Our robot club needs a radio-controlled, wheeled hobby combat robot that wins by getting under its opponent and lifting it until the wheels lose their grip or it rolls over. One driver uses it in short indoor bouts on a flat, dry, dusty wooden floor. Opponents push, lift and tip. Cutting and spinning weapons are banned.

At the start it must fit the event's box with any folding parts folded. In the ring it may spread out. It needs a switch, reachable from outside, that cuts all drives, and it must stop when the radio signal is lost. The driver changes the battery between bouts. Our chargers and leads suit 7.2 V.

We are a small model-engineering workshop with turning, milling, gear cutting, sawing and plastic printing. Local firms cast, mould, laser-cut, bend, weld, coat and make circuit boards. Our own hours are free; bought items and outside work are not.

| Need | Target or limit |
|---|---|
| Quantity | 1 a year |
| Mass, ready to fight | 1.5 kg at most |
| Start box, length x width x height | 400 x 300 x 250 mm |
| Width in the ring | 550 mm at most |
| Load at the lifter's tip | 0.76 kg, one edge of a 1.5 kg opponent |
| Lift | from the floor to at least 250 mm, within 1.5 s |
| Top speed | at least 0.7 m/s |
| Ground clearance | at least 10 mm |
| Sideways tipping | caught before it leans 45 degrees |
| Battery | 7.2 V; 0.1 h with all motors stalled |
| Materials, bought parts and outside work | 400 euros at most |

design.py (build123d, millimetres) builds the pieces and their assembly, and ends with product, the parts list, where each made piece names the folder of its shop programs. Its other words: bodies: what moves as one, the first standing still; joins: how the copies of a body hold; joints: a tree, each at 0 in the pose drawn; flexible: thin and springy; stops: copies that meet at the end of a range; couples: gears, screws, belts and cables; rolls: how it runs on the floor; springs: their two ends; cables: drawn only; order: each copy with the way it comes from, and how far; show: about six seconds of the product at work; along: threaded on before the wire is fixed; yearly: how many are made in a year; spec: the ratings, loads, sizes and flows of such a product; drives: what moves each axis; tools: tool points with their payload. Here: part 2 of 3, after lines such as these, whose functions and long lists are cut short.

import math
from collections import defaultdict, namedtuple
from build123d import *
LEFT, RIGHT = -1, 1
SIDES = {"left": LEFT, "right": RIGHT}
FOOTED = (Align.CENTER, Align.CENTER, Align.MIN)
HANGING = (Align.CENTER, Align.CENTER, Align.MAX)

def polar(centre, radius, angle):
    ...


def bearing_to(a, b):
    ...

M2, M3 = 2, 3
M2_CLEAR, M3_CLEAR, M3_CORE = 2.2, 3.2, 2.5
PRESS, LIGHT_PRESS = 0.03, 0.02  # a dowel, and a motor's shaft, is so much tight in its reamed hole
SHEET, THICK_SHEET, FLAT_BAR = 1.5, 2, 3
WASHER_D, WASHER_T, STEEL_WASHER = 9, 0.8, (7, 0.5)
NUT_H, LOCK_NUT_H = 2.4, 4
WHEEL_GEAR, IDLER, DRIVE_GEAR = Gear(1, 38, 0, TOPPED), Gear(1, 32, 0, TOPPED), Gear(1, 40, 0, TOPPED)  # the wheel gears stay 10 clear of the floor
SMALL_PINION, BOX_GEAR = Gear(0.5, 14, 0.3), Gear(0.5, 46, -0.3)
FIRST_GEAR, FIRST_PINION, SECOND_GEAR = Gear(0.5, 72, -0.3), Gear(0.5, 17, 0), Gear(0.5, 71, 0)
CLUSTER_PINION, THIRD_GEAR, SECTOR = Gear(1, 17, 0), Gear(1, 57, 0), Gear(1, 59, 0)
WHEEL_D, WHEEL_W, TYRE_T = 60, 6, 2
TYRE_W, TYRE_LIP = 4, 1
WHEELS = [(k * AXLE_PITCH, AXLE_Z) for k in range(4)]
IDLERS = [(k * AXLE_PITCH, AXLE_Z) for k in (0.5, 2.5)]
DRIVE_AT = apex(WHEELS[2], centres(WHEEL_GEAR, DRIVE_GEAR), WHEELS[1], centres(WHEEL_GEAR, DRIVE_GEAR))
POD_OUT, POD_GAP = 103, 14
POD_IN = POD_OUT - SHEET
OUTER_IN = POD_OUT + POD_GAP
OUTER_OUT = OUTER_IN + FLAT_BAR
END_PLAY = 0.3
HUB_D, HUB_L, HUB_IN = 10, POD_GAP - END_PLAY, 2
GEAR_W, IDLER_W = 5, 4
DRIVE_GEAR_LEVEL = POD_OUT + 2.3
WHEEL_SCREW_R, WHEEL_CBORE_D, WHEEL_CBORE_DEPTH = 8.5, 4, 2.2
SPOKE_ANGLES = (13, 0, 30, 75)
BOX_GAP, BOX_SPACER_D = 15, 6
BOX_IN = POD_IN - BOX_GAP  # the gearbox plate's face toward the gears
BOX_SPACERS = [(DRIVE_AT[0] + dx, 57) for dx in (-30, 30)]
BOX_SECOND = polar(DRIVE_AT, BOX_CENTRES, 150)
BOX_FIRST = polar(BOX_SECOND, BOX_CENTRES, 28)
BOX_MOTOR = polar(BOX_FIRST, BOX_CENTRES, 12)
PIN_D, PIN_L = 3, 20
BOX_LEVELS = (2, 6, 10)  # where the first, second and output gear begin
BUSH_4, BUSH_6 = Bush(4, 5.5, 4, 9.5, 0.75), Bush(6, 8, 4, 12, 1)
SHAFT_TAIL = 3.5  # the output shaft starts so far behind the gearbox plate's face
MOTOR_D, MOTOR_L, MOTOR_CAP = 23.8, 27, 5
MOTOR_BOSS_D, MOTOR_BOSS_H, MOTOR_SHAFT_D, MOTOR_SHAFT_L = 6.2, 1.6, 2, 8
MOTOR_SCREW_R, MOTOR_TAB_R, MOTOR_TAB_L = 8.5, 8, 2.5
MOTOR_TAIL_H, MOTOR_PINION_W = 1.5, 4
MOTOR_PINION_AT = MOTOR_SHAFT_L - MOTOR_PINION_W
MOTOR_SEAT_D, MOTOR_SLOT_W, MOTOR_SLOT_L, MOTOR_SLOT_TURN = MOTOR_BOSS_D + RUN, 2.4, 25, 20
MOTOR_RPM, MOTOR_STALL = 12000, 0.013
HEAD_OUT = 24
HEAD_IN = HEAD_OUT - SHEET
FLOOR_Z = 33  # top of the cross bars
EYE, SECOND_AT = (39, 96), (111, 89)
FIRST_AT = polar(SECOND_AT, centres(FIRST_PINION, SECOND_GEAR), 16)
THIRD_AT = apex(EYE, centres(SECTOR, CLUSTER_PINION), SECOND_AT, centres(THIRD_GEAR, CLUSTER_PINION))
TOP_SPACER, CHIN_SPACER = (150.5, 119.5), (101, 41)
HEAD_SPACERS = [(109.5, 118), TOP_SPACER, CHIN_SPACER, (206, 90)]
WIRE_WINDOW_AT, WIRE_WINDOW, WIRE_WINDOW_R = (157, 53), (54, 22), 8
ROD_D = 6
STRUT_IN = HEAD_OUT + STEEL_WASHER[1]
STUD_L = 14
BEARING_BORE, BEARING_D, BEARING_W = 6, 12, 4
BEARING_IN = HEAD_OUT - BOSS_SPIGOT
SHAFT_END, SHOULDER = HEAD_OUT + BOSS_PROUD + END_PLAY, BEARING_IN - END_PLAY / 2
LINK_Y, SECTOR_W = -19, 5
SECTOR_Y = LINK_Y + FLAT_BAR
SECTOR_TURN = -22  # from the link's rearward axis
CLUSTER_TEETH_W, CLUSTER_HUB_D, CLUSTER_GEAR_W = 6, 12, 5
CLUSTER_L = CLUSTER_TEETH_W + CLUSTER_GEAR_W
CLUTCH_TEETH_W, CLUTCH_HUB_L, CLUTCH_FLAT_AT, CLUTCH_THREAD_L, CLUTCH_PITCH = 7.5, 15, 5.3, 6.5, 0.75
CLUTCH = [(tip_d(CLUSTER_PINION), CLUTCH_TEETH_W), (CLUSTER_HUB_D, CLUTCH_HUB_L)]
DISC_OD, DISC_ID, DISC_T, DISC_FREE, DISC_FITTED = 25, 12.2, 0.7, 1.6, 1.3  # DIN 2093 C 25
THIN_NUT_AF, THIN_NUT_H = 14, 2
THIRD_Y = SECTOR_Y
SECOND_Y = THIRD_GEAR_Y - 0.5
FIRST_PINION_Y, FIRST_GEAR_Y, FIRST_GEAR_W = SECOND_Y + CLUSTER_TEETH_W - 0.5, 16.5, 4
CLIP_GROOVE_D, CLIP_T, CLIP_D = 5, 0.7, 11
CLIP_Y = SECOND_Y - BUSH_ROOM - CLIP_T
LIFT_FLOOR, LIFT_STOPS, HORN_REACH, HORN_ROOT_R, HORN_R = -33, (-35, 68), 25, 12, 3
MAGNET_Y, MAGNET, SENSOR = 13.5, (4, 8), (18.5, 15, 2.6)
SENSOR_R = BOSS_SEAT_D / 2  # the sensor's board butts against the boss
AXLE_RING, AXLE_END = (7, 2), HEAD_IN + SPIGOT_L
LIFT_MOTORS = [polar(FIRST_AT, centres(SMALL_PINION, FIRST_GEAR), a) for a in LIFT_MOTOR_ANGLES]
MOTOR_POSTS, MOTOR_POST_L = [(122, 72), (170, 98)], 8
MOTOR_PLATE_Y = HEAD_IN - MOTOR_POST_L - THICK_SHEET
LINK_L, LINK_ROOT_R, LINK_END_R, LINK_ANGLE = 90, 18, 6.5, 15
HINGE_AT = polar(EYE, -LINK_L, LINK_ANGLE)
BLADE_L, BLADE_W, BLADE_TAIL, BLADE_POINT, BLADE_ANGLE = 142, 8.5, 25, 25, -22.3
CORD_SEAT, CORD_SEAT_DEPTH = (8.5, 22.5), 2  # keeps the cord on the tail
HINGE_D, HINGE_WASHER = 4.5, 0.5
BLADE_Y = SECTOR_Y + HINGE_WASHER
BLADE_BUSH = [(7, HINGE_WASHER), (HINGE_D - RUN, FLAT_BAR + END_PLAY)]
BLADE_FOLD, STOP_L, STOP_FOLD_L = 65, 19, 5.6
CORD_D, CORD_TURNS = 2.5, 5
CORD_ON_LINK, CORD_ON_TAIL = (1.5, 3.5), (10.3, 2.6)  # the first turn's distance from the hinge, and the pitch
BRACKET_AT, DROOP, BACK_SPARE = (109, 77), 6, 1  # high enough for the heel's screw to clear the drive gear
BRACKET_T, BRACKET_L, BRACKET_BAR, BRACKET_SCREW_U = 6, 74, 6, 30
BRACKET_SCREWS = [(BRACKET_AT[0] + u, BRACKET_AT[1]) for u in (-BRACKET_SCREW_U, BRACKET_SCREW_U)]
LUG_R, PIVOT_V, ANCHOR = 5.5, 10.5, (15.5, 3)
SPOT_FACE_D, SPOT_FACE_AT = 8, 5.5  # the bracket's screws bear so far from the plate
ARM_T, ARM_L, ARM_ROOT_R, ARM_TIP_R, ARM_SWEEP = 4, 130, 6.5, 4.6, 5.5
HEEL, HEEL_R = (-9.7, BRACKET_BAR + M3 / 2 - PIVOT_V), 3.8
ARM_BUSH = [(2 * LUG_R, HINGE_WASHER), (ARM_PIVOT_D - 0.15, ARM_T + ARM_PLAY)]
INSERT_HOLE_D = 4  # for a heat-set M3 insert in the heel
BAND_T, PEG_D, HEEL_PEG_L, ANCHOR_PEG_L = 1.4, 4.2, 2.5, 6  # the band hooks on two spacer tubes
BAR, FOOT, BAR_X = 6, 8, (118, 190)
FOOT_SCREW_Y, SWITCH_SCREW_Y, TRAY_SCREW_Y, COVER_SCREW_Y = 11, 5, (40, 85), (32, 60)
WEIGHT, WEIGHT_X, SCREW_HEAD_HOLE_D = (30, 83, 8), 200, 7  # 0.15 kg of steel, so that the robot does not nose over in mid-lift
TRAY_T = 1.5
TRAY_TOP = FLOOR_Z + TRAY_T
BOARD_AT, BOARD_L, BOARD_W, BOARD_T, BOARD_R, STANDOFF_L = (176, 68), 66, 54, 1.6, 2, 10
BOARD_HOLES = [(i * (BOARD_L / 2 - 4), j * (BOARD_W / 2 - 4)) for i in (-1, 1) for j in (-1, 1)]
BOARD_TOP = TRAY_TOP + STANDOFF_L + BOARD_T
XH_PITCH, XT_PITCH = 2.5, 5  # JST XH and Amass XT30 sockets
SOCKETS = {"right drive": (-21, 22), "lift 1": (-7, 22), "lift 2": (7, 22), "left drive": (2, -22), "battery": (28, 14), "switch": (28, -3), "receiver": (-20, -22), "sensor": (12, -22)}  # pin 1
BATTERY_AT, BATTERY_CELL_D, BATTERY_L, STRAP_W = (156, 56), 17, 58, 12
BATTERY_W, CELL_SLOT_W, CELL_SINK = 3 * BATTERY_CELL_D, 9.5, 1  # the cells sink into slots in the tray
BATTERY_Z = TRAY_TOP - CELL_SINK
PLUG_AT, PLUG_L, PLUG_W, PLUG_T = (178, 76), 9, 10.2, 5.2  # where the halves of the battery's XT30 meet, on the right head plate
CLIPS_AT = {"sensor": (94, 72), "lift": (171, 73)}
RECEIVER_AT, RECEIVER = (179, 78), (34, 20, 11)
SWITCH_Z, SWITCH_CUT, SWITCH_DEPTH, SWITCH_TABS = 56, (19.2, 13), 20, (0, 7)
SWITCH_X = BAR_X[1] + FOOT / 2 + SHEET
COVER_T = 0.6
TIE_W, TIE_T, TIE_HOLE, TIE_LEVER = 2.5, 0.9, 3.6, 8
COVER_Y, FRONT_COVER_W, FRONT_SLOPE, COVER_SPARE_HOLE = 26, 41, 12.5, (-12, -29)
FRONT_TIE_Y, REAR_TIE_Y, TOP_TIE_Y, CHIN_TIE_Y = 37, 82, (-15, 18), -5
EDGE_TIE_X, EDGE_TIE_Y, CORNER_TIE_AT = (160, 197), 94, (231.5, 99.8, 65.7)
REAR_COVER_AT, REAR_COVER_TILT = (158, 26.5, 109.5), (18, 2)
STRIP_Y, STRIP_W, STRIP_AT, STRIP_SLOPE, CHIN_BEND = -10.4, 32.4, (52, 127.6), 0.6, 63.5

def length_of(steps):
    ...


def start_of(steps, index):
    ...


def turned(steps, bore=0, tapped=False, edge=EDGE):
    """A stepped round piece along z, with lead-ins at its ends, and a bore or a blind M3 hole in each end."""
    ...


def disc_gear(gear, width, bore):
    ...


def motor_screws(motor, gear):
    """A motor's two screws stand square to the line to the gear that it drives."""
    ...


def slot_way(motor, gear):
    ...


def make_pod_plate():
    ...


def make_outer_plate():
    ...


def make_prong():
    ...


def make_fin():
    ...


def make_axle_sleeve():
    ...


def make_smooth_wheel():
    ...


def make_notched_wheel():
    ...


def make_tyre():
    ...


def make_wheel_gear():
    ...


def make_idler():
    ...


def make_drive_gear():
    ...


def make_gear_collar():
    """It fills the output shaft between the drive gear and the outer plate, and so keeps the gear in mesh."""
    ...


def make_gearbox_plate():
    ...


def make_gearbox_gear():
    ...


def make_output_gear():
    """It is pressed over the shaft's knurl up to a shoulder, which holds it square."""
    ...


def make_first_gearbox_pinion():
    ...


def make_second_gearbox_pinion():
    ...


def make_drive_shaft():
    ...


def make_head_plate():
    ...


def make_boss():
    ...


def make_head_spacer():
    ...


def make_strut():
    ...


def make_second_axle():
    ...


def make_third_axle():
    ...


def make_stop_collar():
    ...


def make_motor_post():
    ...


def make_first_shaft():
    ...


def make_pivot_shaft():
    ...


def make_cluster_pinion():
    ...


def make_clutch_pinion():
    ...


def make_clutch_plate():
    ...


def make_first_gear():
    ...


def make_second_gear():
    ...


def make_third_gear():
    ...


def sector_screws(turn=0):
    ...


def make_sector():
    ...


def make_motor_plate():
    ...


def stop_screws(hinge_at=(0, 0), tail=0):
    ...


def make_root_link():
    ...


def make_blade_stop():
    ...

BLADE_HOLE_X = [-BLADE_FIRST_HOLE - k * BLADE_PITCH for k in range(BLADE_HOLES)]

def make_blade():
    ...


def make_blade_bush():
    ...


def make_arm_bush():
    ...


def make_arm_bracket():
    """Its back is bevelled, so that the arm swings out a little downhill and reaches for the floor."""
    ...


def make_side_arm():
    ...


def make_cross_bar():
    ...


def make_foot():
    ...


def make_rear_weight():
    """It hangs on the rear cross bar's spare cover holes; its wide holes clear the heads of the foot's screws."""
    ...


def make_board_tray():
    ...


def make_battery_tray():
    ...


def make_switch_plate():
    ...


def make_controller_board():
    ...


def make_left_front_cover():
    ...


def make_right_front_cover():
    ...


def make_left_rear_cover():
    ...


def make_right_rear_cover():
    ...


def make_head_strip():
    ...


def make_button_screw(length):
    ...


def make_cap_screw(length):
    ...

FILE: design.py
def make_pan_screw():
    with BuildPart() as screw:
        Cylinder(2.8, 2.4, align=FOOTED)
        fillet(screw.edges().sort_by(Axis.Z)[-1], 1.4)
        Cylinder(M3 / 2, 6, align=HANGING)
        with Locations((0, 0, 2.4)), PolarLocations(0, 2, angular_range=180):
            Box(3, 0.7, 3, mode=Mode.SUBTRACT)
    return screw.part


def make_stud():
    with BuildPart() as stud:
        Cylinder(M3 / 2, STUD_L, align=HANGING)
    return stud.part


def hexagon(height):
    with BuildPart() as nut:
        with BuildSketch():
            RegularPolygon(2.75, 6, major_radius=False)
        extrude(amount=height)
        add(turned([(6.4, height)], M3, edge=0.45), mode=Mode.INTERSECT)
    return nut.part


def make_lock_nut():
    with BuildPart() as nut:
        add(hexagon(NUT_H))
        with Locations((0, 0, NUT_H)):
            Cone(2.6, 2.2, LOCK_NUT_H - NUT_H, align=FOOTED)
        Hole(M3 / 2)
    return nut.part


def make_thin_nut():
    with BuildPart() as nut:
        with BuildSketch():
            RegularPolygon(THIN_NUT_AF / 2, 6, major_radius=False)
        extrude(amount=THIN_NUT_H)
        add(turned([(THIN_NUT_AF + 2, THIN_NUT_H)], CLUSTER_HUB_D, edge=0.15), mode=Mode.INTERSECT)
    return nut.part


def make_disc_spring():
    """It is drawn unloaded; its nut presses it to the fitted height."""
    with BuildPart() as spring:
        with BuildSketch(Plane.XZ):
            Polygon((DISC_OD / 2, 0), (DISC_OD / 2, DISC_T), (DISC_ID / 2, DISC_FREE), (DISC_ID / 2, DISC_FREE - DISC_T), align=None)
        revolve(axis=Axis.Z)
    return spring.part


def make_bush(size):
    with BuildPart() as bush:
        Cylinder(size.outside / 2, size.length - size.thickness, align=HANGING)
        chamfer(bush.edges().sort_by(Axis.Z)[0], 0.3)
        Cylinder(size.flange / 2, size.thickness, align=FOOTED)
        Hole(size.bore / 2)
    return bush.part


def make_clip():
    with BuildPart() as clip:
        with BuildSketch():
            Circle(CLIP_D / 2)
            Circle(CLIP_GROOVE_D / 2, mode=Mode.SUBTRACT)
            Polygon((0, -2.05), (2, -2.05), (6, -3), (6, 3), (2, 2.05), (0, 2.05), align=None, mode=Mode.SUBTRACT)
            with PolarLocations(2.2, 2, 125, 220):
                Circle(1.6, mode=Mode.SUBTRACT)
        extrude(amount=CLIP_T)
    return clip.part


def make_motor():
    with BuildPart() as motor:
        Cylinder(MOTOR_D / 2, MOTOR_L - MOTOR_CAP, align=HANGING)
        fillet(motor.edges().sort_by(Axis.Z)[-1], 0.9)
        Cylinder(MOTOR_D / 2 - 0.5, MOTOR_L, align=HANGING)
        Cylinder(4, MOTOR_L + MOTOR_TAIL_H, align=HANGING)
        Cylinder(MOTOR_BOSS_D / 2, MOTOR_BOSS_H, align=FOOTED)
        with Locations((-MOTOR_TAB_R, 0, -MOTOR_L), (MOTOR_TAB_R, 0, -MOTOR_L)):
            Box(0.4, 2.4, MOTOR_TAB_L, align=HANGING)
        Hole(MOTOR_SHAFT_D / 2 + 0.02)
        with Locations((-MOTOR_SCREW_R, 0, 0), (MOTOR_SCREW_R, 0, 0)):
            Hole(M2 / 2, 3)
    return motor.part


def make_motor_shaft():
    with BuildPart() as shaft:
        with Locations((0, 0, MOTOR_SHAFT_L)):
            Cylinder(MOTOR_SHAFT_D / 2, MOTOR_SHAFT_L + MOTOR_L + MOTOR_TAIL_H, align=HANGING)
        chamfer(shaft.edges().sort_by(Axis.Z)[-1], 0.2)
    return shaft.part


def make_battery():
    with BuildPart() as pack:
        with BuildSketch(Plane.YZ):
            with Locations((0, BATTERY_CELL_D / 2)):
                with GridLocations(BATTERY_CELL_D - 0.01, 0, 3, 1):
                    Circle(BATTERY_CELL_D / 2)
                Rectangle(2 * BATTERY_CELL_D, BATTERY_CELL_D - 2 * CELL_SINK)  # the shrink sleeve
        extrude(amount=BATTERY_L / 2, both=True)
    return pack.part


def make_battery_strap():
    with BuildPart() as strap:
        with BuildSketch(Plane.YZ):
            for grow, mode in ((1, Mode.ADD), (0, Mode.SUBTRACT)):
                with BuildSketch(mode=Mode.PRIVATE) as loop:
                    with Locations((0, CELL_SINK - TRAY_T - grow)):
                        Rectangle(BATTERY_W + 2 * grow, BATTERY_CELL_D + TRAY_T - CELL_SINK + 2 * grow, align=(Align.CENTER, Align.MIN))
                    fillet(loop.vertices().group_by(Axis.Y)[-1], BATTERY_CELL_D / 2 + grow)
                add(loop.sketch, mode=mode)
        extrude(amount=STRAP_W / 2, both=True)
    return strap.part


def make_receiver():
    with BuildPart() as case:
        Box(*RECEIVER, align=FOOTED)
        fillet(case.edges().filter_by(Axis.Z), 2)
        chamfer(case.faces().sort_by(Axis.Z)[-1].edges(), 0.8)
        with Locations((-RECEIVER[0] / 2, 0, RECEIVER[2] / 2)), GridLocations(0, 2.54, 1, 3):
            Box(10, 2.3, 7.6)  # three servo plugs at 2.54 pitch
        with Locations((RECEIVER[0] / 2 - 4, 0, RECEIVER[2])):
            Cylinder(0.6, 31, align=FOOTED)  # the aerial, a quarter wave at 2.4 GHz
    return case.part


def make_angle_sensor():
    with BuildPart() as module:
        Box(*SENSOR, align=(Align.MIN, Align.CENTER, Align.MIN))  # the board on its foam tape
        with Locations((1.2, 0, HEAD_IN - MAGNET_Y)):
            Box(1.5, 4, 3)  # the Hall element, on its three legs
            with GridLocations(0, 1.27, 1, 3):
                Box(0.4, 0.4, HEAD_IN - MAGNET_Y - SENSOR[2], align=HANGING)
        with Locations((SENSOR[0], 0, SENSOR[2])):
            Box(8, 7.6, 2.5, align=FOOTED)  # its three-pin plug
    return module.part


def make_xt30(nose):
    """One half of the pair, from the parting plane along +x. The nose of one half enters the shroud of the other."""
    with BuildPart() as half:
        Box(PLUG_L, PLUG_W, PLUG_T, align=(Align.MIN, Align.CENTER, Align.MIN))
        chamfer(half.edges().filter_by(Axis.X).group_by(Axis.Z)[-1], 1)
        with Locations((0, 0, PLUG_T / 2)):
            Box(5, 8.4 + (PRESS if nose else 0), 3.6, align=(Align.MAX if nose else Align.MIN, Align.CENTER, Align.CENTER), mode=Mode.ADD if nose else Mode.SUBTRACT)
    return half.part


def make_grommet():
    with BuildPart() as strip_:
        for grow, lip, mode in ((1.2, 0.6, Mode.ADD), (1.2, 0, Mode.SUBTRACT), (0, 0, Mode.ADD), (-0.8, 0.6, Mode.SUBTRACT)):
            with BuildSketch(Plane.XY.offset(-lip)):
                RectangleRounded(WIRE_WINDOW[0] + 2 * grow, WIRE_WINDOW[1] + 2 * grow, WIRE_WINDOW_R + grow)
            extrude(amount=SHEET + 2 * lip, mode=mode)
    return strip_.part


def make_cable_clip():
    with BuildPart() as clip:
        Box(10, 8, 1.5, align=FOOTED)
        Box(9, 4, 6, align=FOOTED)
        with Locations((0, 0, 1.5)):
            Box(7, 8, 3.6, align=FOOTED, mode=Mode.SUBTRACT)
        with Locations((4, 0, 1.5)):
            Box(2, 8, 0.6, align=FOOTED, mode=Mode.SUBTRACT)  # the wires slip in here
    return clip.part


def make_switch_housing():
    with BuildPart() as housing:
        Box(21, 15, 2, align=FOOTED)
        fillet(housing.edges().filter_by(Axis.Z), 1)
        Box(SWITCH_CUT[0] - 0.3, SWITCH_CUT[1] - 0.3, 12.5, align=HANGING)
        with BuildSketch(Plane.XZ):  # snap wedges
            end = SWITCH_CUT[0] / 2 - 0.2
            Polygon((end, -0.8), (end, -8), (end + 0.75, -2.9), align=None)
            mirror(about=Plane.YZ)
        extrude(amount=2.8, both=True)
        with Locations((0, 0, -4.6)):
            Box(16.9, 11.3, 10, align=FOOTED, mode=Mode.SUBTRACT)
        with Locations(Location((0, 0, 1), (90, 0, 0))):
            Cylinder(0.65, 12.2, mode=Mode.SUBTRACT)
        with Locations(*[(x, 0, -12.5) for x in SWITCH_TABS]):
            Box(0.8, 4.8, SWITCH_DEPTH - 12.5, align=HANGING)
    return housing.part


def make_switch_rocker():
    with BuildPart() as rocker:
        with BuildSketch(Plane.XZ):
            Circle(8.3)
            Polygon((0, 1.3), (-8.3, 2.8), (-8.3, -2), (8.3, -2), (8.3, 2.8), align=None, mode=Mode.INTERSECT)
        extrude(amount=5.5, both=True)
        Cylinder(0.6, 12.1, rotation=(90, 0, 0))
    return rocker.part


def make_rubber_band():
    span = math.dist((HEEL[0], HEEL[1] + PIVOT_V), (-ANCHOR[0], ANCHOR[1]))
    with BuildPart() as band:
        with BuildSketch():
            SlotCenterToCenter(span, PEG_D + 2 * BAND_T)
            SlotCenterToCenter(span, PEG_D, mode=Mode.SUBTRACT)
        extrude(amount=BAND_T / 2, both=True)
    return band.part


def cord_turn(k):
    """Where turn k crosses the link's upper edge and the lower edge of the blade's tail, from the hinge."""
    edge = LINK_ANGLE + math.degrees(math.asin((LINK_ROOT_R - LINK_END_R) / LINK_L))
    top = polar(polar((0, 0), LINK_END_R + CORD_D / 2 - 0.1, edge + 90), CORD_ON_LINK[0] + k * CORD_ON_LINK[1], edge)
    return top, polar(polar((0, 0), BLADE_W / 2 - CORD_SEAT_DEPTH + CORD_D / 2 - 0.1, BLADE_ANGLE - 90), CORD_ON_TAIL[0] + k * CORD_ON_TAIL[1], BLADE_ANGLE)


def make_cord():
    near, far, path = LINK_Y - CORD_D / 2 + 0.1, BLADE_Y + FLAT_BAR + 3.4, []
    for top, bottom in map(cord_turn, range(CORD_TURNS)):
        path += [(top[0], far, top[1]), (top[0], near, top[1]), (bottom[0], near, bottom[1]), (bottom[0], far, bottom[1])]
    first, knot = (Vector(x, far + CORD_D + 1.2, z) for x, _, z in (path[0], path[-1]))
    back = (first - knot).normalized()
    with BuildPart() as cord:  # the first end is led back over the turns and knotted to the last
        with BuildLine() as line:
            FilletPolyline(knot + back * 2, first, *path[1:-1], knot - Vector(0, 2, 0), radius=2)
        with BuildSketch(Plane(knot + back * 2, z_dir=back)):
            Circle(CORD_D / 2)
        sweep(path=line.wire())
        with Locations(knot):
            Sphere(CORD_D + 0.2)
    return cord.part


def make_tie(loop, radius, head, tail, lever=0, twisted=False):
    """A closed cable tie in the XY plane: the inside of its loop, its head with the way that the tail leaves it, and the tail's line, on which it may stand edgewise."""
    with BuildPart() as tie:
        with BuildSketch():
            with BuildSketch(mode=Mode.PRIVATE) as room:
                Polygon(*loop, align=None)
                fillet(room.vertices(), radius)
            add(offset(room.sketch, TIE_T, mode=Mode.PRIVATE))
            add(room.sketch, mode=Mode.SUBTRACT)
        extrude(amount=TIE_W / 2, both=True)
        with BuildSketch():
            with BuildLine(mode=Mode.PRIVATE) as line:
                FilletPolyline(head[:2], *tail, radius=15) if len(tail) > 1 else Line(head[:2], tail[0])
            trace(line.line, TIE_W if twisted else TIE_T)
        extrude(amount=(TIE_T if twisted else TIE_W) / 2, both=True)
        with Locations(Location((*head[:2], 0), head[2])):
            Box(3.4, 4.6, 4.4)
            if lever:  # two leaves, which are pinched to let the tail go
                with Locations(Location((-0.2, -1.8, 0), 4), Location((1.1, -1.8, 0), 12)):
                    Box(0.7, lever, 3.6, align=(Align.CENTER, Align.MAX, Align.CENTER))
    return tie.part


def hanging_loop(top, bottom=-ROD_D / 2):
    return [(-ROD_D / 2, bottom), (ROD_D / 2, bottom), (ROD_D / 2, top), (-ROD_D / 2, top)]


STRIP_LIFT = 7.7  # from the top spacer's axis to the outside of the head strip
TIES = {
    "Head tie": (hanging_loop(STRIP_LIFT), 0.3, (3.5, STRIP_LIFT + 1.8, 90), [(2, 25), (-9, 35), (-23, 41.5)], TIE_LEVER),
    "Left front cover tie": (hanging_loop(ROD_D / 2 + COVER_T + 0.1), 0.3, (3.5, 5.5, 90), [(2.5, 20), (-12, 51)], TIE_LEVER),
    "Right front cover tie": (hanging_loop(ROD_D / 2 + COVER_T + 0.1), 0.3, (3.5, 5.5, 90), [(2.5, 20), (-14, 45)], TIE_LEVER),
    "Rear cover tie": ([(-3, -3), (3, -3), (9, -7), (16.5, -7), (16.5, 3), (9, 6), (3, 3), (-3, 3)], 2.9, (-5.4, 2.5, 200), [(-47, -11.5)], TIE_LEVER, True),
    "Chin tie": (hanging_loop(11.3), 0.3, (-3.5, 13.1, 90), [(1, 19.5)]),
    "Corner tie": ([(0, 0), (13.8, 0), (14.6, 11.5), (9.8, 17.9), (0, 9)], 0.5, (0, -1.8, 180), [(-24, -2), (-33, -7)]),
    "Edge tie": ([(0.45, -TRAY_T), (5.8, -TRAY_T), (5.8, 5.1), (0.45, 5.1)], 0.3, (0, -TRAY_T - 1.8, 270), [(0, -6)]),
}


# ---- Where each copy lies, what it moves with, what joins it, and when it goes in
PLACES, BODIES = defaultdict(list), defaultdict(list)
JOINS, JOINTS, COUPLES, STOPS, SPRINGS, DRIVES, ROLLING = [], [], [], [], [], [], []
UP, DOWN, REAR = (0, 0, 1), (0, 0, -1), (1, 0, 0)


def put(piece, place, body="frame"):
    PLACES[piece].append(place)
    BODIES[body].append(f"{piece}-{len(PLACES[piece])}")
    return BODIES[body][-1]


def across(at, y, way, turn=0):
    """At (x, z) and y, with the piece's z along +y or -y and its x turned up from the rear."""
    x, z = polar((0, 0), 1, turn)
    return Plane((at[0], y, at[1]), (x, 0, z), (0, way, 0)).location


def plate_at(side, level, thickness, at=(0, 0)):
    return across(at, -level if side == LEFT else level + thickness, LEFT)


def step(copies, way=None, travel=30):
    copies = [copies] if isinstance(copies, str) else list(copies)
    return {"put": copies} if way is None else {"put": copies, "from": [0, way, 0] if way in (LEFT, RIGHT) else list(way), "travel": travel}


def group(name, steps, way=None, travel=60):
    return [{"group": name, "steps": steps}, step("@" + name, way, travel)]


def screws(length, places, y, way, body="frame"):
    return step([put(f"Screw M3x{length}", across(at, y, way), body) for at in places], way, length + 2)


def washers(places, y, way, body="frame"):
    return step([put("Washer", across(at, y, way), body) for at in places], way, 10)


def washered(length, places, y, way, body="frame"):
    return [washers(places, y, way, body), screws(length, places, y + way * STEEL_WASHER[1], way, body)]


def joined(copy, to, how="press"):
    JOINS.append([copy, to, how])
    return copy


def taped(copy, to):
    return joined(copy, to, "glue")  # double-sided foam tape


def tied(copy, *to, how="tied"):
    JOINS.extend([copy, other, "tie"] for other in to)
    return {"put": [copy], "in_place": how}


def hinge(name, at, y, on="frame", moves=None, **more):
    JOINTS.append({"name": name, "type": "hinge", "on": on, "moves": moves or name, "at": [at[0], y, at[1]], "axis": [0, 1, 0], **more})


def mesh(follows, drive, copies, gears):
    COUPLES.append({"follows": follows, "drive": drive, "ratio": -gears[1].teeth / gears[0].teeth, "between": list(copies)})


def phase(gear, at, mate, mate_at, mate_turn, near=0):
    """The turn nearest to `near` at which a gear's teeth lie in the gaps of its mate."""
    line, pitch = bearing_to(mate_at, at), 360 / gear.teeth
    turn = line + 180 - pitch / 2 + (line - mate_turn) * mate.teeth / gear.teeth
    return turn + pitch * round((near - turn) / pitch)


def motor(name, at, y, way, gear, gear_at):
    """A motor on a plate: the steps, the can and shaft, and the pinion, which is pressed flush beforehand with the shaft's tail on the anvil."""
    place = across(at, y, way, bearing_to(at, gear_at) + 90)
    unit = [put("Motor", place), put("Motor shaft", place, name)]
    fixing = [put("Screw M2x4", across(p, y + way * THICK_SHEET, way)) for p in motor_screws(at, gear_at)]
    pinion = joined(put("Motor pinion", across(at, y + way * MOTOR_PINION_AT, way, phase(SMALL_PINION, at, gear, gear_at, 0)), name), unit[1])
    hinge(name, at, y)
    TERMINALS[name] = [(place * Pos(x, 0, -MOTOR_L - MOTOR_TAB_L + 0.6)).position for x in (-MOTOR_TAB_R, MOTOR_TAB_R)]
    x, z = polar((0, 0), MOTOR_SLOT_L, slot_way(at, gear_at))
    return [{"group": f"{name} motor", "steps": [step(unit), step(pinion, way, 10)]},
            {"put": [f"@{name} motor"], "path": [[0, -way * (MOTOR_BOSS_H + 0.2), 0], [x, 0, z]]}, step(fixing, way, 8)], unit, pinion


TERMINALS = {}


def head_side(side):
    plate = put("Head plate", plate_at(side, HEAD_IN, SHEET))
    clip = put("Cable clip", across(CLIPS_AT["lift" if side == LEFT else "sensor"], side * HEAD_IN, -side))
    steps, rings = [step(plate), step(joined(clip, plate, "glue"), -side, 10), step(joined(put("Grommet", plate_at(side, HEAD_IN, SHEET, WIRE_WINDOW_AT)), plate, "snap"), side, 10)], {}
    for at, body in ((EYE, "lance"), (FIRST_AT, "first shaft")):
        place = across(at, side * BEARING_IN, side)
        boss = joined(put("Boss", place), plate, "glue")  # retaining compound; its flange and the shaft's washer also keep it in
        outer, rings[body] = joined(put("Bearing outer ring", place), boss), put("Bearing inner ring", place, body)
        steps += [step(boss, side, 8), step([outer, rings[body]], -side, 8)]
    return steps, plate, rings


def head_screws(side):
    feet = [(x, FLOOR_Z + FOOT / 2) for x in BAR_X]
    return [screws(8, HEAD_SPACERS, side * HEAD_OUT, side), *washered(8, [THIRD_AT], side * HEAD_OUT, side), screws(6, feet, side * HEAD_OUT, side),
            step(put("Stud", across(SECOND_AT, side * (HEAD_OUT + STUD_L / 2), side)), side, 20), washers([SECOND_AT], side * HEAD_OUT, side),
            step(put("Strut", across(SECOND_AT, side * STRUT_IN, side)), side, 15)]


def bushed(pinion, body, at, y, length):
    hinge(body, at, y)
    return [step(joined(put("Bush 6", across(at, end, way), body), pinion), way, 8) for end, way in ((y, LEFT), (y + length, RIGHT))]


def second_cluster(axle):
    body = "second cluster"
    pinion = put("Cluster pinion", across(SECOND_AT, SECOND_Y, RIGHT, phase(CLUSTER_PINION, SECOND_AT, THIRD_GEAR, THIRD_AT, 0)), body)
    gear = joined(put("Second gear", across(SECOND_AT, SECOND_Y + CLUSTER_TEETH_W, RIGHT), body), pinion)
    fitting = [step(pinion), step(gear, RIGHT, 10), *bushed(pinion, body, SECOND_AT, SECOND_Y, CLUSTER_L)]
    return [*group(body, fitting, LEFT), step(joined(put("Clip", across(SECOND_AT, CLIP_Y, RIGHT, -90)), axle, "snap"), UP, 10)], pinion, gear


def third_cluster():
    """The slip clutch. The first nut is turned until it slips at its torque, and the second locks it."""
    body, turn = "third cluster", phase(CLUSTER_PINION, THIRD_AT, SECTOR, EYE, LINK_ANGLE + SECTOR_TURN)
    pinion = put("Clutch pinion", across(THIRD_AT, THIRD_Y, RIGHT, turn), body)
    pack = [("Clutch plate", THICK_SHEET), ("Third gear", CLUSTER_GEAR_W), ("Clutch plate", THICK_SHEET), ("Disc spring", DISC_FITTED), ("Clutch nut", THIN_NUT_H), ("Clutch nut", THIN_NUT_H)]
    copies = [put(piece, across(THIRD_AT, THIRD_Y + CLUTCH_TEETH_W + start_of(pack, k), RIGHT, turn if piece == "Clutch plate" else 0), body) for k, (piece, _) in enumerate(pack)]
    fitting = [step(pinion), *(step(copy, RIGHT, 20) for copy in copies), *bushed(pinion, body, THIRD_AT, THIRD_Y, length_of(CLUTCH))]
    return group(body, fitting, LEFT), pinion, copies[1]


def lance():
    turn, shaft_place = LINK_ANGLE + SECTOR_TURN, across(EYE, -SHAFT_END, RIGHT, LINK_ANGLE)
    shaft = put("Pivot shaft", shaft_place, "lance")
    magnet = joined(put("Sensor magnet", shaft_place * Pos(0, MAGNET[1] / 2, SHAFT_END + MAGNET_Y) * Rot(90, 0, 0), "lance"), shaft, "glue")
    sector = put("Sector", across(EYE, SECTOR_Y, RIGHT, turn), "lance")
    link = put("Root link", across(EYE, SECTOR_Y, LEFT, LINK_ANGLE), "lance")
    stop = put("Blade stop", across(HINGE_AT, SECTOR_Y + FLAT_BAR, LEFT, BLADE_ANGLE), "lance")
    collar = put("Stop collar", across(THIRD_AT, -HEAD_IN, RIGHT))
    blade_place = across(HINGE_AT, BLADE_Y + FLAT_BAR + 0.05, LEFT, BLADE_ANGLE)
    blade, tip = put("Blade", blade_place, "blade"), blade_place * Pos(BLADE_HOLE_X[-2], 0)
    cord = put("Elastic cord", Pos(HINGE_AT[0], 0, HINGE_AT[1]), "lance")
    top, bottom = ([HINGE_AT[0] + x, SECTOR_Y, HINGE_AT[1] + z] for x, z in cord_turn(CORD_TURNS // 2))
    hinge("lift", EYE, 0, moves="lance", range=[LIFT_FLOOR, LIFT_STOPS[1]])  # from the tip on the floor
    hinge("blade fold", HINGE_AT, BLADE_Y + FLAT_BAR / 2, on="lance", moves="blade", range=[0, BLADE_FOLD])
    STOPS.append({"joint": "lift", "at": LIFT_STOPS[1], "between": [link, collar]})
    STOPS.extend({"joint": "blade fold", "at": end, "between": [blade, stop]} for end in (0, BLADE_FOLD))
    SPRINGS.append({"copy": cord, "from": ["lance", top], "to": ["blade", bottom]})
    bolts = [(EYE[0] + x, EYE[1] + z) for x, z in sector_screws(turn)]
    x, z = polar((0, 0), 1, LINK_ANGLE + 90)
    steps = [step(shaft), step(magnet, (x, 0, z), 12), step(sector, LEFT), step(link, LEFT), *washered(12, bolts, LINK_Y, LEFT, "lance"),
             step(stop, RIGHT, 10), screws(6, stop_screws(HINGE_AT, BLADE_ANGLE), SECTOR_Y + FLAT_BAR, RIGHT, "lance"),
             step(put("Blade bush", across(HINGE_AT, SECTOR_Y, RIGHT), "lance"), RIGHT, 10), step(blade, RIGHT, 10),
             screws(16, [HINGE_AT], SECTOR_Y + length_of(BLADE_BUSH), RIGHT, "lance"),
             step(put("Tip screw", tip * Pos(0, 0, FLAT_BAR), "blade"), LEFT, 10), step(put("Nut", tip * Rot(180, 0, 0), "blade"), RIGHT, 10),
             {"put": [cord], "in_place": "wound"}]
    return [*group("lance", steps, LEFT), step(collar, LEFT, 15)], shaft, sector

def head():
    steps, right_plate, right_rings = head_side(RIGHT)
    steps.append(step(taped(put("Angle sensor", across(polar(EYE, SENSOR_R, 0), HEAD_IN, LEFT)), right_plate), LEFT, 10))
    axles = [put(name, across(at, -AXLE_END, RIGHT)) for name, at in (("Second axle", SECOND_AT), ("Third axle", THIRD_AT))]
    steps += [step([*(put("Head spacer", across(at, -HEAD_IN, RIGHT)) for at in HEAD_SPACERS), *axles, *(put("Foot", Pos(x, 0, FLOOR_Z + FOOT / 2)) for x in BAR_X),
                    *(put("Motor post", across(at, AXLE_END, LEFT)) for at in MOTOR_POSTS)], LEFT),
              *head_screws(RIGHT), *washered(6, MOTOR_POSTS, HEAD_OUT, RIGHT)]
    first = put("First shaft", across(FIRST_AT, -SHAFT_END, RIGHT, phase(FIRST_PINION, FIRST_AT, SECOND_GEAR, SECOND_AT, 0)), "first shaft")
    first_gear = joined(put("First gear", across(FIRST_AT, FIRST_GEAR_Y, RIGHT), "first shaft"), first)
    hinge("first shaft", FIRST_AT, 0)
    steps += group("first shaft", [step(first), step(first_gear, RIGHT, 20)], LEFT)
    fitting, units = [step(put("Motor plate", across((0, 0), MOTOR_PLATE_Y + THICK_SHEET, LEFT)))], []
    pinions = {}
    for k, at in enumerate(LIFT_MOTORS, 1):
        more, unit, pinions[f"lift {k}"] = motor(f"lift {k}", at, MOTOR_PLATE_Y, RIGHT, FIRST_GEAR, FIRST_AT)
        fitting, units = fitting + more, units + unit
    steps += [*group("lift motors", fitting, LEFT), *washered(6, MOTOR_POSTS, MOTOR_PLATE_Y, LEFT)]
    second_steps, second_pinion, second_gear = second_cluster(axles[0])
    third_steps, third_pinion, third_gear = third_cluster()
    lance_steps, pivot, sector = lance()
    mesh("third cluster", "lift", (third_pinion, sector), (CLUSTER_PINION, SECTOR))
    mesh("second cluster", "third cluster", (second_pinion, third_gear), (CLUSTER_PINION, THIRD_GEAR))
    mesh("first shaft", "second cluster", (first, second_gear), (FIRST_PINION, SECOND_GEAR))
    for name, pinion in pinions.items():
        mesh(name, "first shaft", (pinion, first_gear), (SMALL_PINION, FIRST_GEAR))
    left_steps, left_plate, left_rings = head_side(LEFT)
    steps += [*second_steps, *third_steps, *lance_steps, *group("left head plate", left_steps, LEFT, 20), *head_screws(LEFT)]
    for side, rings in ((LEFT, left_rings), (RIGHT, right_rings)):
        for body, at, shaft in (("lance", EYE, pivot), ("first shaft", FIRST_AT, first)):
            joined(rings[body], shaft)  # a push fit that comes apart by hand with the plate
            steps += [step(put("White washer", across(at, side * SHAFT_END, side), body), side, 10), screws(8, [at], side * (SHAFT_END + WASHER_T), side, body)]
    ratio = math.prod(a.teeth / b.teeth for a, b in ((FIRST_GEAR, SMALL_PINION), (SECOND_GEAR, FIRST_PINION), (THIRD_GEAR, CLUSTER_PINION), (SECTOR, CLUSTER_PINION)))
    stall = len(LIFT_MOTORS) * MOTOR_STALL * ratio * 0.88**4
    DRIVES.append({"joint": "lift", "by": units[:2], "rated": round(stall / 2, 2), "peak": round(stall, 2), "speed": round(6 * MOTOR_RPM / ratio), "brake": False})
    return steps, left_plate, right_plate


def gearbox(label, side):
    """One side's motor and three spur stages, built up on the gearbox plate."""
    plate = put("Gearbox plate", plate_at(side, BOX_IN - THICK_SHEET, THICK_SHEET))
    motor_steps, unit, driver = motor(f"{label} drive", BOX_MOTOR, side * (BOX_IN - THICK_SHEET), side, BOX_GEAR, BOX_FIRST)
    steps = [step(plate), step([joined(put("Bush 4", across(DRIVE_AT, side * BOX_IN, side)), plate),
                                *(joined(put("Gear pin", across(at, side * (POD_OUT - PIN_L), side)), plate) for at in (BOX_FIRST, BOX_SECOND)),
                                *(put("Gearbox spacer", across(at, side * BOX_IN, side)) for at in BOX_SPACERS)], side, 10),
             screws(8, BOX_SPACERS, side * (BOX_IN - THICK_SHEET), -side), *motor_steps]
    stages, before = [], f"{label} drive"
    for body, piece, at, mate_at, level in zip((f"{label} first stage", f"{label} second stage", f"{label} output"), ("First gearbox pinion", "Second gearbox pinion", "Drive shaft"),
                                               (BOX_FIRST, BOX_SECOND, DRIVE_AT), (BOX_SECOND, DRIVE_AT, None), BOX_LEVELS):
        place = across(at, side * (BOX_IN + END_PLAY / 2), side, phase(SMALL_PINION, at, BOX_GEAR, mate_at, 0)) if mate_at else across(at, side * (BOX_IN - SHAFT_TAIL), side)
        shaft = put(piece, place, body)
        gear = joined(put("Gearbox gear" if mate_at else "Output gear", across(at, side * (BOX_IN + level), side), body), shaft)
        hinge(body, at, side * (BOX_IN + level))
        stages.append((before, body, (driver, gear)))
        steps += group(body, [step(shaft), step(gear, -side, 20)], side, 25)
        before, driver = body, shaft
    for follows, drive, copies in reversed(stages):
        mesh(follows, drive, copies, (SMALL_PINION, BOX_GEAR))
    ratio = (BOX_GEAR.teeth / SMALL_PINION.teeth) ** 3 * WHEEL_GEAR.teeth / DRIVE_GEAR.teeth
    stall = MOTOR_STALL * ratio * 0.91**4
    DRIVES.append({"joint": f"{label} wheel 3", "by": unit, "rated": round(stall / 3, 2), "peak": round(stall, 2), "speed": round(6 * MOTOR_RPM / ratio), "brake": False})
    return steps


def bracket_place(side):
    return Pos(BRACKET_AT[0], side * POD_OUT, BRACKET_AT[1]) * Rot(0, 0, 90 - 90 * side) * Rot(-DROOP, 0, 0)


def wheel_train(label, side):
    """The black drive gear turns the two middle wheels, and idlers take the turn on to the end wheels."""
    output, level = f"{label} output", side * (POD_OUT + END_PLAY / 2)
    drive_gear = put("Drive gear", across(DRIVE_AT, side * DRIVE_GEAR_LEVEL, side), output)
    turns = {k: phase(WHEEL_GEAR, WHEELS[k], DRIVE_GEAR, DRIVE_AT, 0, SPOKE_ANGLES[k]) for k in (1, 2)}
    idlers = []
    for at, middle, end, name in zip(IDLERS, (1, 2), (0, 3), (f"{label} front idler", f"{label} rear idler")):
        turn = phase(IDLER, at, WHEEL_GEAR, WHEELS[middle], turns[middle])
        turns[end] = phase(WHEEL_GEAR, WHEELS[end], IDLER, at, turn, SPOKE_ANGLES[end])
        idlers.append(put("Idler", across(at, level, side, turn), name))
        hinge(name, at, level)
    steps = [step([drive_gear, *idlers], side, 20), step(put("Gear collar", across(DRIVE_AT, side * (DRIVE_GEAR_LEVEL + IDLER_W), side), output), side, 15)]
    gears, names = [], [f"{label} wheel {k}" for k in range(1, 5)]
    for k, (body, at, piece) in enumerate(zip(names, WHEELS, ("White wheel", "Notched wheel", "Black wheel", "Notched wheel"))):
        place = across(at, level, side, turns[k])
        seat = place * Pos(0, 0, HUB_IN + GEAR_W)
        gears.append(put("Wheel gear", place, body))
        tread = put(piece, seat, body)
        fitting = [step(gears[k]), step(tread, side, 10), step([put("Screw M2x8", seat * Pos(x, 0, WHEEL_W - WHEEL_CBORE_DEPTH), body) for x in (-WHEEL_SCREW_R, WHEEL_SCREW_R)], side, 12)]
        if piece != "Notched wheel":
            tread = joined(put("White tyre" if piece == "White wheel" else "Grey tyre", seat * Pos(0, 0, TYRE_LIP), body), tread)
            fitting.append({"put": [tread], "in_place": "opened"})  # stretched over the rim's lip
        hinge(body, at, seat.position.Y + side * WHEEL_W / 2)
        ROLLING.append([body, tread])
        steps += group(body, fitting, side, 20)
    mesh(output, names[2], (drive_gear, gears[2]), (DRIVE_GEAR, WHEEL_GEAR))
    mesh(names[1], output, (gears[1], drive_gear), (WHEEL_GEAR, DRIVE_GEAR))
    for idler, middle, end, name in zip(idlers, (1, 2), (0, 3), (f"{label} front idler", f"{label} rear idler")):
        mesh(name, names[middle], (idler, gears[middle]), (IDLER, WHEEL_GEAR))
        mesh(names[end], name, (gears[end], idler), (WHEEL_GEAR, IDLER))
    return steps


def side_arm(label, side):
    body, frame = f"{label} arm", bracket_place(side)
    bracket = put("Arm bracket", frame)
    up = (frame * Pos(0, 0, 1)).position - frame.position
    foot, top = BRACKET_T / 2 + HINGE_WASHER + 0.05, BRACKET_T / 2 + length_of(ARM_BUSH)
    pivot, heel, anchor = (frame * Pos(side * u, v) for u, v in ((0, PIVOT_V), (HEEL[0], PIVOT_V + HEEL[1]), (-ANCHOR[0], ANCHOR[1])))
    stop = put("Screw M3x18", heel * Pos(0, 0, foot + ARM_T + HEEL_PEG_L), body)
    ends = [(p * Pos(0, 0, foot + ARM_T + BAND_T / 2)).position for p in (anchor, heel)]
    band = put("Rubber band", Plane((ends[0] + ends[1]) / 2, ends[1] - ends[0], up).location)
    JOINTS.append({"name": f"{label} arm fold", "type": "hinge", "on": "frame", "moves": body, "at": list((pivot * Pos(0, 0, foot)).position), "axis": list(-side * up), "range": [0, 101]})  # to the rear cover
    STOPS.append({"joint": f"{label} arm fold", "at": 0, "between": [stop, bracket]})
    SPRINGS.append({"copy": band, "from": ["frame", list(ends[0])], "to": [body, list(ends[1])]})
    under = Pos(0, 0, -BRACKET_T / 2) * Rot(180, 0, 0)
    arm = put("Side arm", pivot * Pos(0, 0, foot + ARM_T / 2) * Rot(0, 90 - 90 * side, 0), body)
    insert = joined(put("Heel insert", heel * Pos(0, 0, foot), body), arm)  # pressed in hot, so that the plastic flows into its knurl
    return [step(bracket), step(put("Arm bush", pivot * Pos(0, 0, BRACKET_T / 2)), up, 8), *group(f"{body} with insert", [step(arm), step(insert, up, 8)], up, 8),
            step([put("Anchor peg", anchor * Pos(0, 0, BRACKET_T / 2)), put("Heel peg", heel * Pos(0, 0, foot + ARM_T), body)], up, 8),
            step([put("Screw M3x18", pivot * Pos(0, 0, top)), stop, put("Screw M3x12", anchor * Pos(0, 0, BRACKET_T / 2 + ANCHOR_PEG_L))], up, 22),
            step([put("Lock nut", pivot * under), put("Lock nut", heel * under * Pos(0, 0, 0.3), body)], -up, 9),  # the heel's nut hooks under the bracket
            {"put": [band], "in_place": "opened"}]  # stretched over the two screw heads


def pod(label, side):
    plate = put("Pod plate", plate_at(side, POD_IN, SHEET))
    wall = [step(plate), step(joined(put("Bush 6", across(DRIVE_AT, side * POD_IN, -side)), plate), -side, 8),
            step([put("Axle sleeve", across(at, side * POD_OUT, side)) for at in WHEELS + IDLERS], side), screws(8, WHEELS + IDLERS, side * POD_IN, -side)]
    inner = [*gearbox(label, side), *group(f"{label} pod plate", wall, side, 25), screws(8, BOX_SPACERS, side * POD_OUT, side)]
    return [*group(f"{label} pod", inner, side, 80), screws(8, [SECOND_AT, *((x, FLOOR_Z - BAR / 2) for x in BAR_X)], side * POD_OUT, side), *wheel_train(label, side),
            step(put("Outer plate", plate_at(side, OUTER_IN, FLAT_BAR)), side), screws(8, WHEELS[1:3], side * OUTER_OUT, side),
            step([put("Prong", plate_at(side, OUTER_OUT, FLAT_BAR, WHEELS[0])), put("Fin", plate_at(side, OUTER_OUT, FLAT_BAR, IDLERS[1]))], side),
            screws(12, [WHEELS[0], *IDLERS, WHEELS[3]], side * (OUTER_OUT + FLAT_BAR), side), *group(f"{label} arm", side_arm(label, side), side),
            screws(12, BRACKET_SCREWS, side * (POD_OUT + SPOT_FACE_AT), side), step([put("Lock nut", across(at, side * POD_IN, -side)) for at in BRACKET_SCREWS], -side, 8)]


def upright(length, places, z, way):
    return step([put(f"Screw M3x{length}", Pos(x, y, z) * Rot(0 if way == UP else 180, 0, 0)) for x, y in places], way, length + 2)


def chassis():
    head_steps, left_plate, right_plate = head()
    switch_plate = put("Switch plate", Plane((SWITCH_X - SHEET, 0, FLOOR_Z), (0, 1, 0), REAR).location)
    switch = Plane((SWITCH_X, 0, SWITCH_Z), (0, 1, 0), REAR).location
    unit = [joined(put("Switch", switch), switch_plate, "snap"), put("Switch rocker", switch * Pos(0, 0, 1) * Rot(0, -10, 0), "rocker")]
    JOINTS.append({"name": "power", "type": "hinge", "on": "frame", "moves": "rocker", "at": [SWITCH_X + 1, 0, SWITCH_Z], "axis": [0, 0, 1], "range": [0, 20], "holds_by": unit})
    trays = {LEFT: put("Board tray", Pos(0, 0, TRAY_TOP) * Rot(180, 0, 0)), RIGHT: put("Battery tray", Pos(0, 0, FLOOR_Z))}
    posts = [(BOARD_AT[0] + u, v - BOARD_AT[1]) for u, v in BOARD_HOLES]
    inlet = taped(put("Battery socket", across(PLUG_AT, HEAD_OUT, RIGHT, 180)), right_plate)
    steps = [*group("head", head_steps), step([put("Cross bar", Pos(x, 0, FLOOR_Z - BAR / 2)) for x in BAR_X], DOWN),
             upright(12, [(x, side * FOOT_SCREW_Y) for x in BAR_X for side in (LEFT, RIGHT)], FLOOR_Z - BAR, DOWN),
             step(switch_plate, REAR), step([put("Screw M3x8", Pos(SWITCH_X, side * SWITCH_SCREW_Y, FLOOR_Z + FOOT / 2) * Rot(0, 90, 0)) for side in (LEFT, RIGHT)], REAR),
             step(unit, REAR, 45), *(step(tray, side, 80) for side, tray in trays.items()),
             upright(6, [(x, side * y) for x in BAR_X for y in TRAY_SCREW_Y for side in (LEFT, RIGHT)], TRAY_TOP, UP),
             step([put("Standoff", Pos(x, y, TRAY_TOP)) for x, y in posts], UP), upright(6, posts, FLOOR_Z, DOWN),
             step(put("Controller board", Pos(BOARD_AT[0], -BOARD_AT[1], BOARD_TOP - BOARD_T)), UP, 90), upright(6, posts, BOARD_TOP, UP),
             step(taped(put("Receiver", across(RECEIVER_AT, -HEAD_OUT, LEFT)), left_plate), LEFT), step(inlet, RIGHT),
             step(put("Rear weight", Pos(WEIGHT_X, 0, FLOOR_Z - BAR - WEIGHT[2])), DOWN),
             upright(12, [(BAR_X[1], side * COVER_SCREW_Y[0]) for side in (LEFT, RIGHT)], FLOOR_Z - BAR - WEIGHT[2], DOWN)]
    return steps, trays, inlet


def battery(inlet):
    """It goes in last, under the right drive motor, so that it is changed with only the right rear cover off."""
    pack = put("Battery", Pos(*BATTERY_AT, BATTERY_Z))
    return [{"put": [pack], "path": [[0, 0, 3], [10, 0, 0], [0, 0, 90]]}, tied(put("Battery strap", Pos(*BATTERY_AT, BATTERY_Z)), pack),
            step(joined(put("Battery plug", across(PLUG_AT, HEAD_OUT, RIGHT)), inlet), REAR, 8)]  # its sprung pins grip, and a hand pulls it


def covers(label, side, tray):
    title, strut = label.capitalize(), f"Strut-{1 if side == RIGHT else 2}"
    front = put(f"{title} front cover", Pos(SECOND_AT[0], side * COVER_Y, SECOND_AT[1]) * Rot(0, -FRONT_SLOPE, 0) * Pos(0, 0, ROD_D / 2))
    x, y, z = REAR_COVER_AT
    rear = put(f"{title} rear cover", Pos(x, side * y, z) * Rot(0, REAR_COVER_TILT[1], 0) * Rot(-side * REAR_COVER_TILT[0], 0, 0))
    corner = Plane((CORNER_TIE_AT[0], side * CORNER_TIE_AT[1], CORNER_TIE_AT[2]), REAR, (0, 0, -side)).location
    return [step(rear, UP, 90), {"put": [front], "path": [[0, side * 4.3, 0], [-100, 0, 0]]},  # between the pivot's screw and the arm bracket's
            upright(6, [(BAR_X[0], side * y) for y in COVER_SCREW_Y], FLOOR_Z - BAR - COVER_T, DOWN),
            tied(put(f"{title} front cover tie", across(SECOND_AT, side * FRONT_TIE_Y, LEFT, FRONT_SLOPE)), front, strut),
            tied(put("Rear cover tie", across(SECOND_AT, side * REAR_TIE_Y, LEFT)), rear, strut), tied(put("Corner tie", corner), rear),
            *(tied(put("Edge tie", Plane((x, side * EDGE_TIE_Y, TRAY_TOP), (0, side, 0), (side, 0, 0)).location), rear, tray) for x in EDGE_TIE_X)]


def head_strip():
    sheet = put("Head strip", Pos(STRIP_AT[0], STRIP_Y, STRIP_AT[1]) * Rot(0, STRIP_SLOPE, 0))
    top, chin = (f"Head spacer-{HEAD_SPACERS.index(at) + 1}" for at in (TOP_SPACER, CHIN_SPACER))
    return [step(sheet, (-1, 0, 0), 200), *(tied(put("Head tie", across(TOP_SPACER, y, LEFT, -STRIP_SLOPE)), sheet, top) for y in TOP_TIE_Y),
            tied(put("Chin tie", across(CHIN_SPACER, CHIN_TIE_Y, LEFT, 90 + CHIN_BEND)), sheet, chin)]


# Screws that go into metal or a plain nut take medium thread-locker, but none on the side arms and their brackets, whose polycarbonate it would crack:
# lock nuts or the plastic's grip hold those. Gears and bushes are greased; the clutch's faces and the tyres stay dry
ORDER, TRAYS, INLET = chassis()
for label, side in SIDES.items():
    ORDER += pod(label, side)
ORDER += battery(INLET)
for label, side in SIDES.items():
    ORDER += covers(label, side, TRAYS[side])
ORDER += head_strip()

if __name__ == "__main__":
    def copies(piece, shape):
        return [place * shape for place in PLACES[piece]]

    assembly = Compound(children=[
        *copies("Head plate", make_head_plate()),  # Head plate
        *copies("Pod plate", make_pod_plate()),  # Pod plate
        *copies("Gearbox plate", make_gearbox_plate()),  # Gearbox plate
        *copies("Motor plate", make_motor_plate()),  # Motor plate
        *copies("Switch plate", make_switch_plate()),  # Switch plate
        *copies("Outer plate", make_outer_plate()),  # Outer plate
        *copies("Prong", make_prong()),  # Prong
        *copies("Fin", make_fin()),  # Fin
        *copies("Root link", make_root_link()),  # Root link
        *copies("Blade", make_blade()),  # Blade
        *copies("Blade stop", make_blade_stop()),  # Blade stop
        *copies("Sector", make_sector()),  # Sector
        *copies("Blade bush", make_blade_bush()),  # Blade bush
        *copies("Arm bush", make_arm_bush()),  # Arm bush
        *copies("Side arm", make_side_arm()),  # Side arm
        *copies("Arm bracket", make_arm_bracket()),  # Arm bracket
        *copies("White wheel", make_smooth_wheel()),  # White wheel
        *copies("Black wheel", make_smooth_wheel()),  # Black wheel
        *copies("Notched wheel", make_notched_wheel()),  # Notched wheel
        *copies("White tyre", make_tyre()),  # White tyre
        *copies("Grey tyre", make_tyre()),  # Grey tyre
        *copies("Wheel gear", make_wheel_gear()),  # Wheel gear
        *copies("Idler", make_idler()),  # Idler
        *copies("Drive gear", make_drive_gear()),  # Drive gear
        *copies("Gear collar", make_gear_collar()),  # Gear collar
        *copies("Axle sleeve", make_axle_sleeve()),  # Axle sleeve
        *copies("Gearbox gear", make_gearbox_gear()),  # Gearbox gear
        *copies("Output gear", make_output_gear()),  # Output gear
        *copies("First gearbox pinion", make_first_gearbox_pinion()),  # First gearbox pinion
        *copies("Second gearbox pinion", make_second_gearbox_pinion()),  # Second gearbox pinion
        *copies("Drive shaft", make_drive_shaft()),  # Drive shaft
        *copies("Boss", make_boss()),  # Boss
        *copies("Head spacer", make_head_spacer()),  # Head spacer
        *copies("Strut", make_strut()),  # Strut
        *copies("Second axle", make_second_axle()),  # Second axle
        *copies("Third axle", make_third_axle()),  # Third axle
        *copies("Stop collar", make_stop_collar()),  # Stop collar
        *copies("Motor post", make_motor_post()),  # Motor post
        *copies("First shaft", make_first_shaft()),  # First shaft
        *copies("Pivot shaft", make_pivot_shaft()),  # Pivot shaft
        *copies("Cluster pinion", make_cluster_pinion()),  # Cluster pinion
        *copies("Clutch pinion", make_clutch_pinion()),  # Clutch pinion
        *copies("Clutch plate", make_clutch_plate()),  # Clutch plate
        *copies("First gear", make_first_gear()),  # First gear
        *copies("Second gear", make_second_gear()),  # Second gear
        *copies("Third gear", make_third_gear()),  # Third gear
        *copies("Cross bar", make_cross_bar()),  # Cross bar
        *copies("Foot", make_foot()),  # Foot
        *copies("Rear weight", make_rear_weight()),  # Rear weight
        *copies("Board tray", make_board_tray()),  # Board tray
        *copies("Battery tray", make_battery_tray()),  # Battery tray
        *copies("Controller board", make_controller_board()),  # Controller board
        *copies("Left front cover", make_left_front_cover()),  # Left front cover
        *copies("Right front cover", make_right_front_cover()),  # Right front cover
        *copies("Left rear cover", make_left_rear_cover()),  # Left rear cover
        *copies("Right rear cover", make_right_rear_cover()),  # Right rear cover
        *copies("Head strip", make_head_strip()),  # Head strip
        *copies("Motor", make_motor()),  # Motor
        *copies("Motor shaft", make_motor_shaft()),  # Motor shaft
        *copies("Motor pinion", disc_gear(SMALL_PINION, MOTOR_PINION_W, MOTOR_SHAFT_D - LIGHT_PRESS)),  # Motor pinion
        *copies("Bearing outer ring", turned([(BEARING_D, BEARING_W)], 8, edge=0.2)),  # Bearing outer ring
        *copies("Bearing inner ring", turned([(7.7, BEARING_W)], BEARING_BORE, edge=0)),  # Bearing inner ring
        *copies("Bush 4", make_bush(BUSH_4)),  # Bush 4
        *copies("Bush 6", make_bush(BUSH_6)),  # Bush 6
        *copies("Gear pin", turned([(PIN_D, PIN_L)])),  # Gear pin
        *copies("Disc spring", make_disc_spring()),  # Disc spring
        *copies("Clutch nut", make_thin_nut()),  # Clutch nut
        *copies("Clip", make_clip()),  # Clip
        *copies("Gearbox spacer", turned([(BOX_SPACER_D, BOX_GAP)], M3)),  # Gearbox spacer
        *copies("Heel peg", turned([(PEG_D, HEEL_PEG_L)], M3_CLEAR, edge=0)),  # Heel peg
        *copies("Anchor peg", turned([(PEG_D, ANCHOR_PEG_L)], M3_CLEAR, edge=0)),  # Anchor peg
        *copies("Standoff", hexagon(STANDOFF_L)),  # Standoff
        *copies("Battery", make_battery()),  # Battery
        *copies("Battery strap", make_battery_strap()),  # Battery strap
        *copies("Receiver", make_receiver()),  # Receiver
        *copies("Angle sensor", make_angle_sensor()),  # Angle sensor
        *copies("Sensor magnet", turned([MAGNET], edge=0.15)),  # Sensor magnet
        *copies("Battery socket", make_xt30(False)),  # Battery socket
        *copies("Battery plug", make_xt30(True)),  # Battery plug
        *copies("Grommet", make_grommet()),  # Grommet
        *copies("Cable clip", make_cable_clip()),  # Cable clip
        *copies("Heel insert", turned([(INSERT_HOLE_D + 0.04, ARM_T)], M3, edge=0)),  # Heel insert
        *copies("Washer", turned([STEEL_WASHER], M3_CLEAR, edge=0)),  # Washer
        *copies("Switch", make_switch_housing()),  # Switch
        *copies("Switch rocker", make_switch_rocker()),  # Switch rocker
        *copies("Elastic cord", make_cord()),  # Elastic cord
        *copies("Rubber band", make_rubber_band()),  # Rubber band
        *copies("Head tie", make_tie(*TIES["Head tie"])),  # Head tie
        *copies("Left front cover tie", make_tie(*TIES["Left front cover tie"])),  # Left front cover tie
        *copies("Right front cover tie", make_tie(*TIES["Right front cover tie"])),  # Right front cover tie
        *copies("Rear cover tie", make_tie(*TIES["Rear cover tie"])),  # Rear cover tie
        *copies("Chin tie", make_tie(*TIES["Chin tie"])),  # Chin tie
        *copies("Corner tie", make_tie(*TIES["Corner tie"])),  # Corner tie
        *copies("Edge tie", make_tie(*TIES["Edge tie"])),  # Edge tie
        *copies("Screw M3x6", make_button_screw(6)),  # Screw M3x6
        *copies("Screw M3x8", make_button_screw(8)),  # Screw M3x8
        *copies("Screw M3x12", make_button_screw(12)),  # Screw M3x12
        *copies("Screw M3x16", make_button_screw(16)),  # Screw M3x16
        *copies("Screw M3x18", make_button_screw(18)),  # Screw M3x18
        *copies("Screw M2x4", make_cap_screw(4)),  # Screw M2x4
        *copies("Screw M2x8", make_cap_screw(8)),  # Screw M2x8
        *copies("Tip screw", make_pan_screw()),  # Tip screw
        *copies("Stud", make_stud()),  # Stud
        *copies("Nut", hexagon(NUT_H)),  # Nut
        *copies("Lock nut", make_lock_nut()),  # Lock nut
        *copies("White washer", turned([(WASHER_D, WASHER_T)], M3_CLEAR, edge=0)),  # White washer
    ])


# Electrics. No cable crosses a moving joint, and there are no brakes: the bridges short their motors.
# 7.2 V rail: six NiMH cells, 1.1 Ah; 9.6 A with all four motors stalled. Battery > XT30 in the right bay > 0.75 mm2 pair > XT30 > 10 A blade fuse > XT30 > rocker switch,
#   which is the stop switch and cuts all drives > four MOSFET bridges (SiS415DNT and SiS454DN, over 10 A) behind three TC4427 gate drivers.
# 5 V rail: AMS1117 on the board, 0.1 A, for the ATtiny84, the receiver and the angle sensor.
# Left and right drive motor, lift motors 1 and 2: one bridge each, pulsed at 1 kHz, by a 0.33 mm2 (AWG 22) pair with a JST XH plug (3 A), soldered and sleeved at the motor.
#   Each bridge is fed through a resettable fuse that holds 1.1 A and opens within seconds of a stall.
#   The two lift sockets have the same polarity, as both motors turn the same way.
# Receiver: three pulse inputs and its supply by one five-core lead; without pulses the chip brakes all motors.
# Angle sensor: one analogue input by a three-core lead; the chip learns its readings at the two stops, slows the lance over the last 15 degrees,
#   and halts it 3 short of the upper stop and 2 short of the lower, where its tip lies on the floor
def socket(name, pin):
    """The point above the pad of a plug's pin, from which the wire drops into the plug, and the pad itself."""
    u, v = SOCKETS[name]
    u, v = (u, v - pin * XT_PITCH) if name in ("battery", "switch") else (u + pin * XH_PITCH, v)
    return [(BOARD_AT[0] + u, v - BOARD_AT[1], BOARD_TOP + rise) for rise in (12, 0)]


def plug_pin(half, pin):
    return PLUG_AT[0] + half * PLUG_L, HEAD_OUT + PLUG_T / 2, PLUG_AT[1] + (pin - 0.5) * XT_PITCH


def wire(d, colour, *points):
    return {"d": d, "finish": f"{colour} plastic", "through": [["frame", list(p)] for p in points]}


def motor_lead(name, pin, colour, *way):
    """Each lead starts at the tab on its own side, clear of the shaft's tail; both lift motors are wired alike."""
    tab = 1 - pin if name.startswith("lift") else pin
    return wire(1.5, colour, TERMINALS[name][tab], *way, *socket(name, pin))
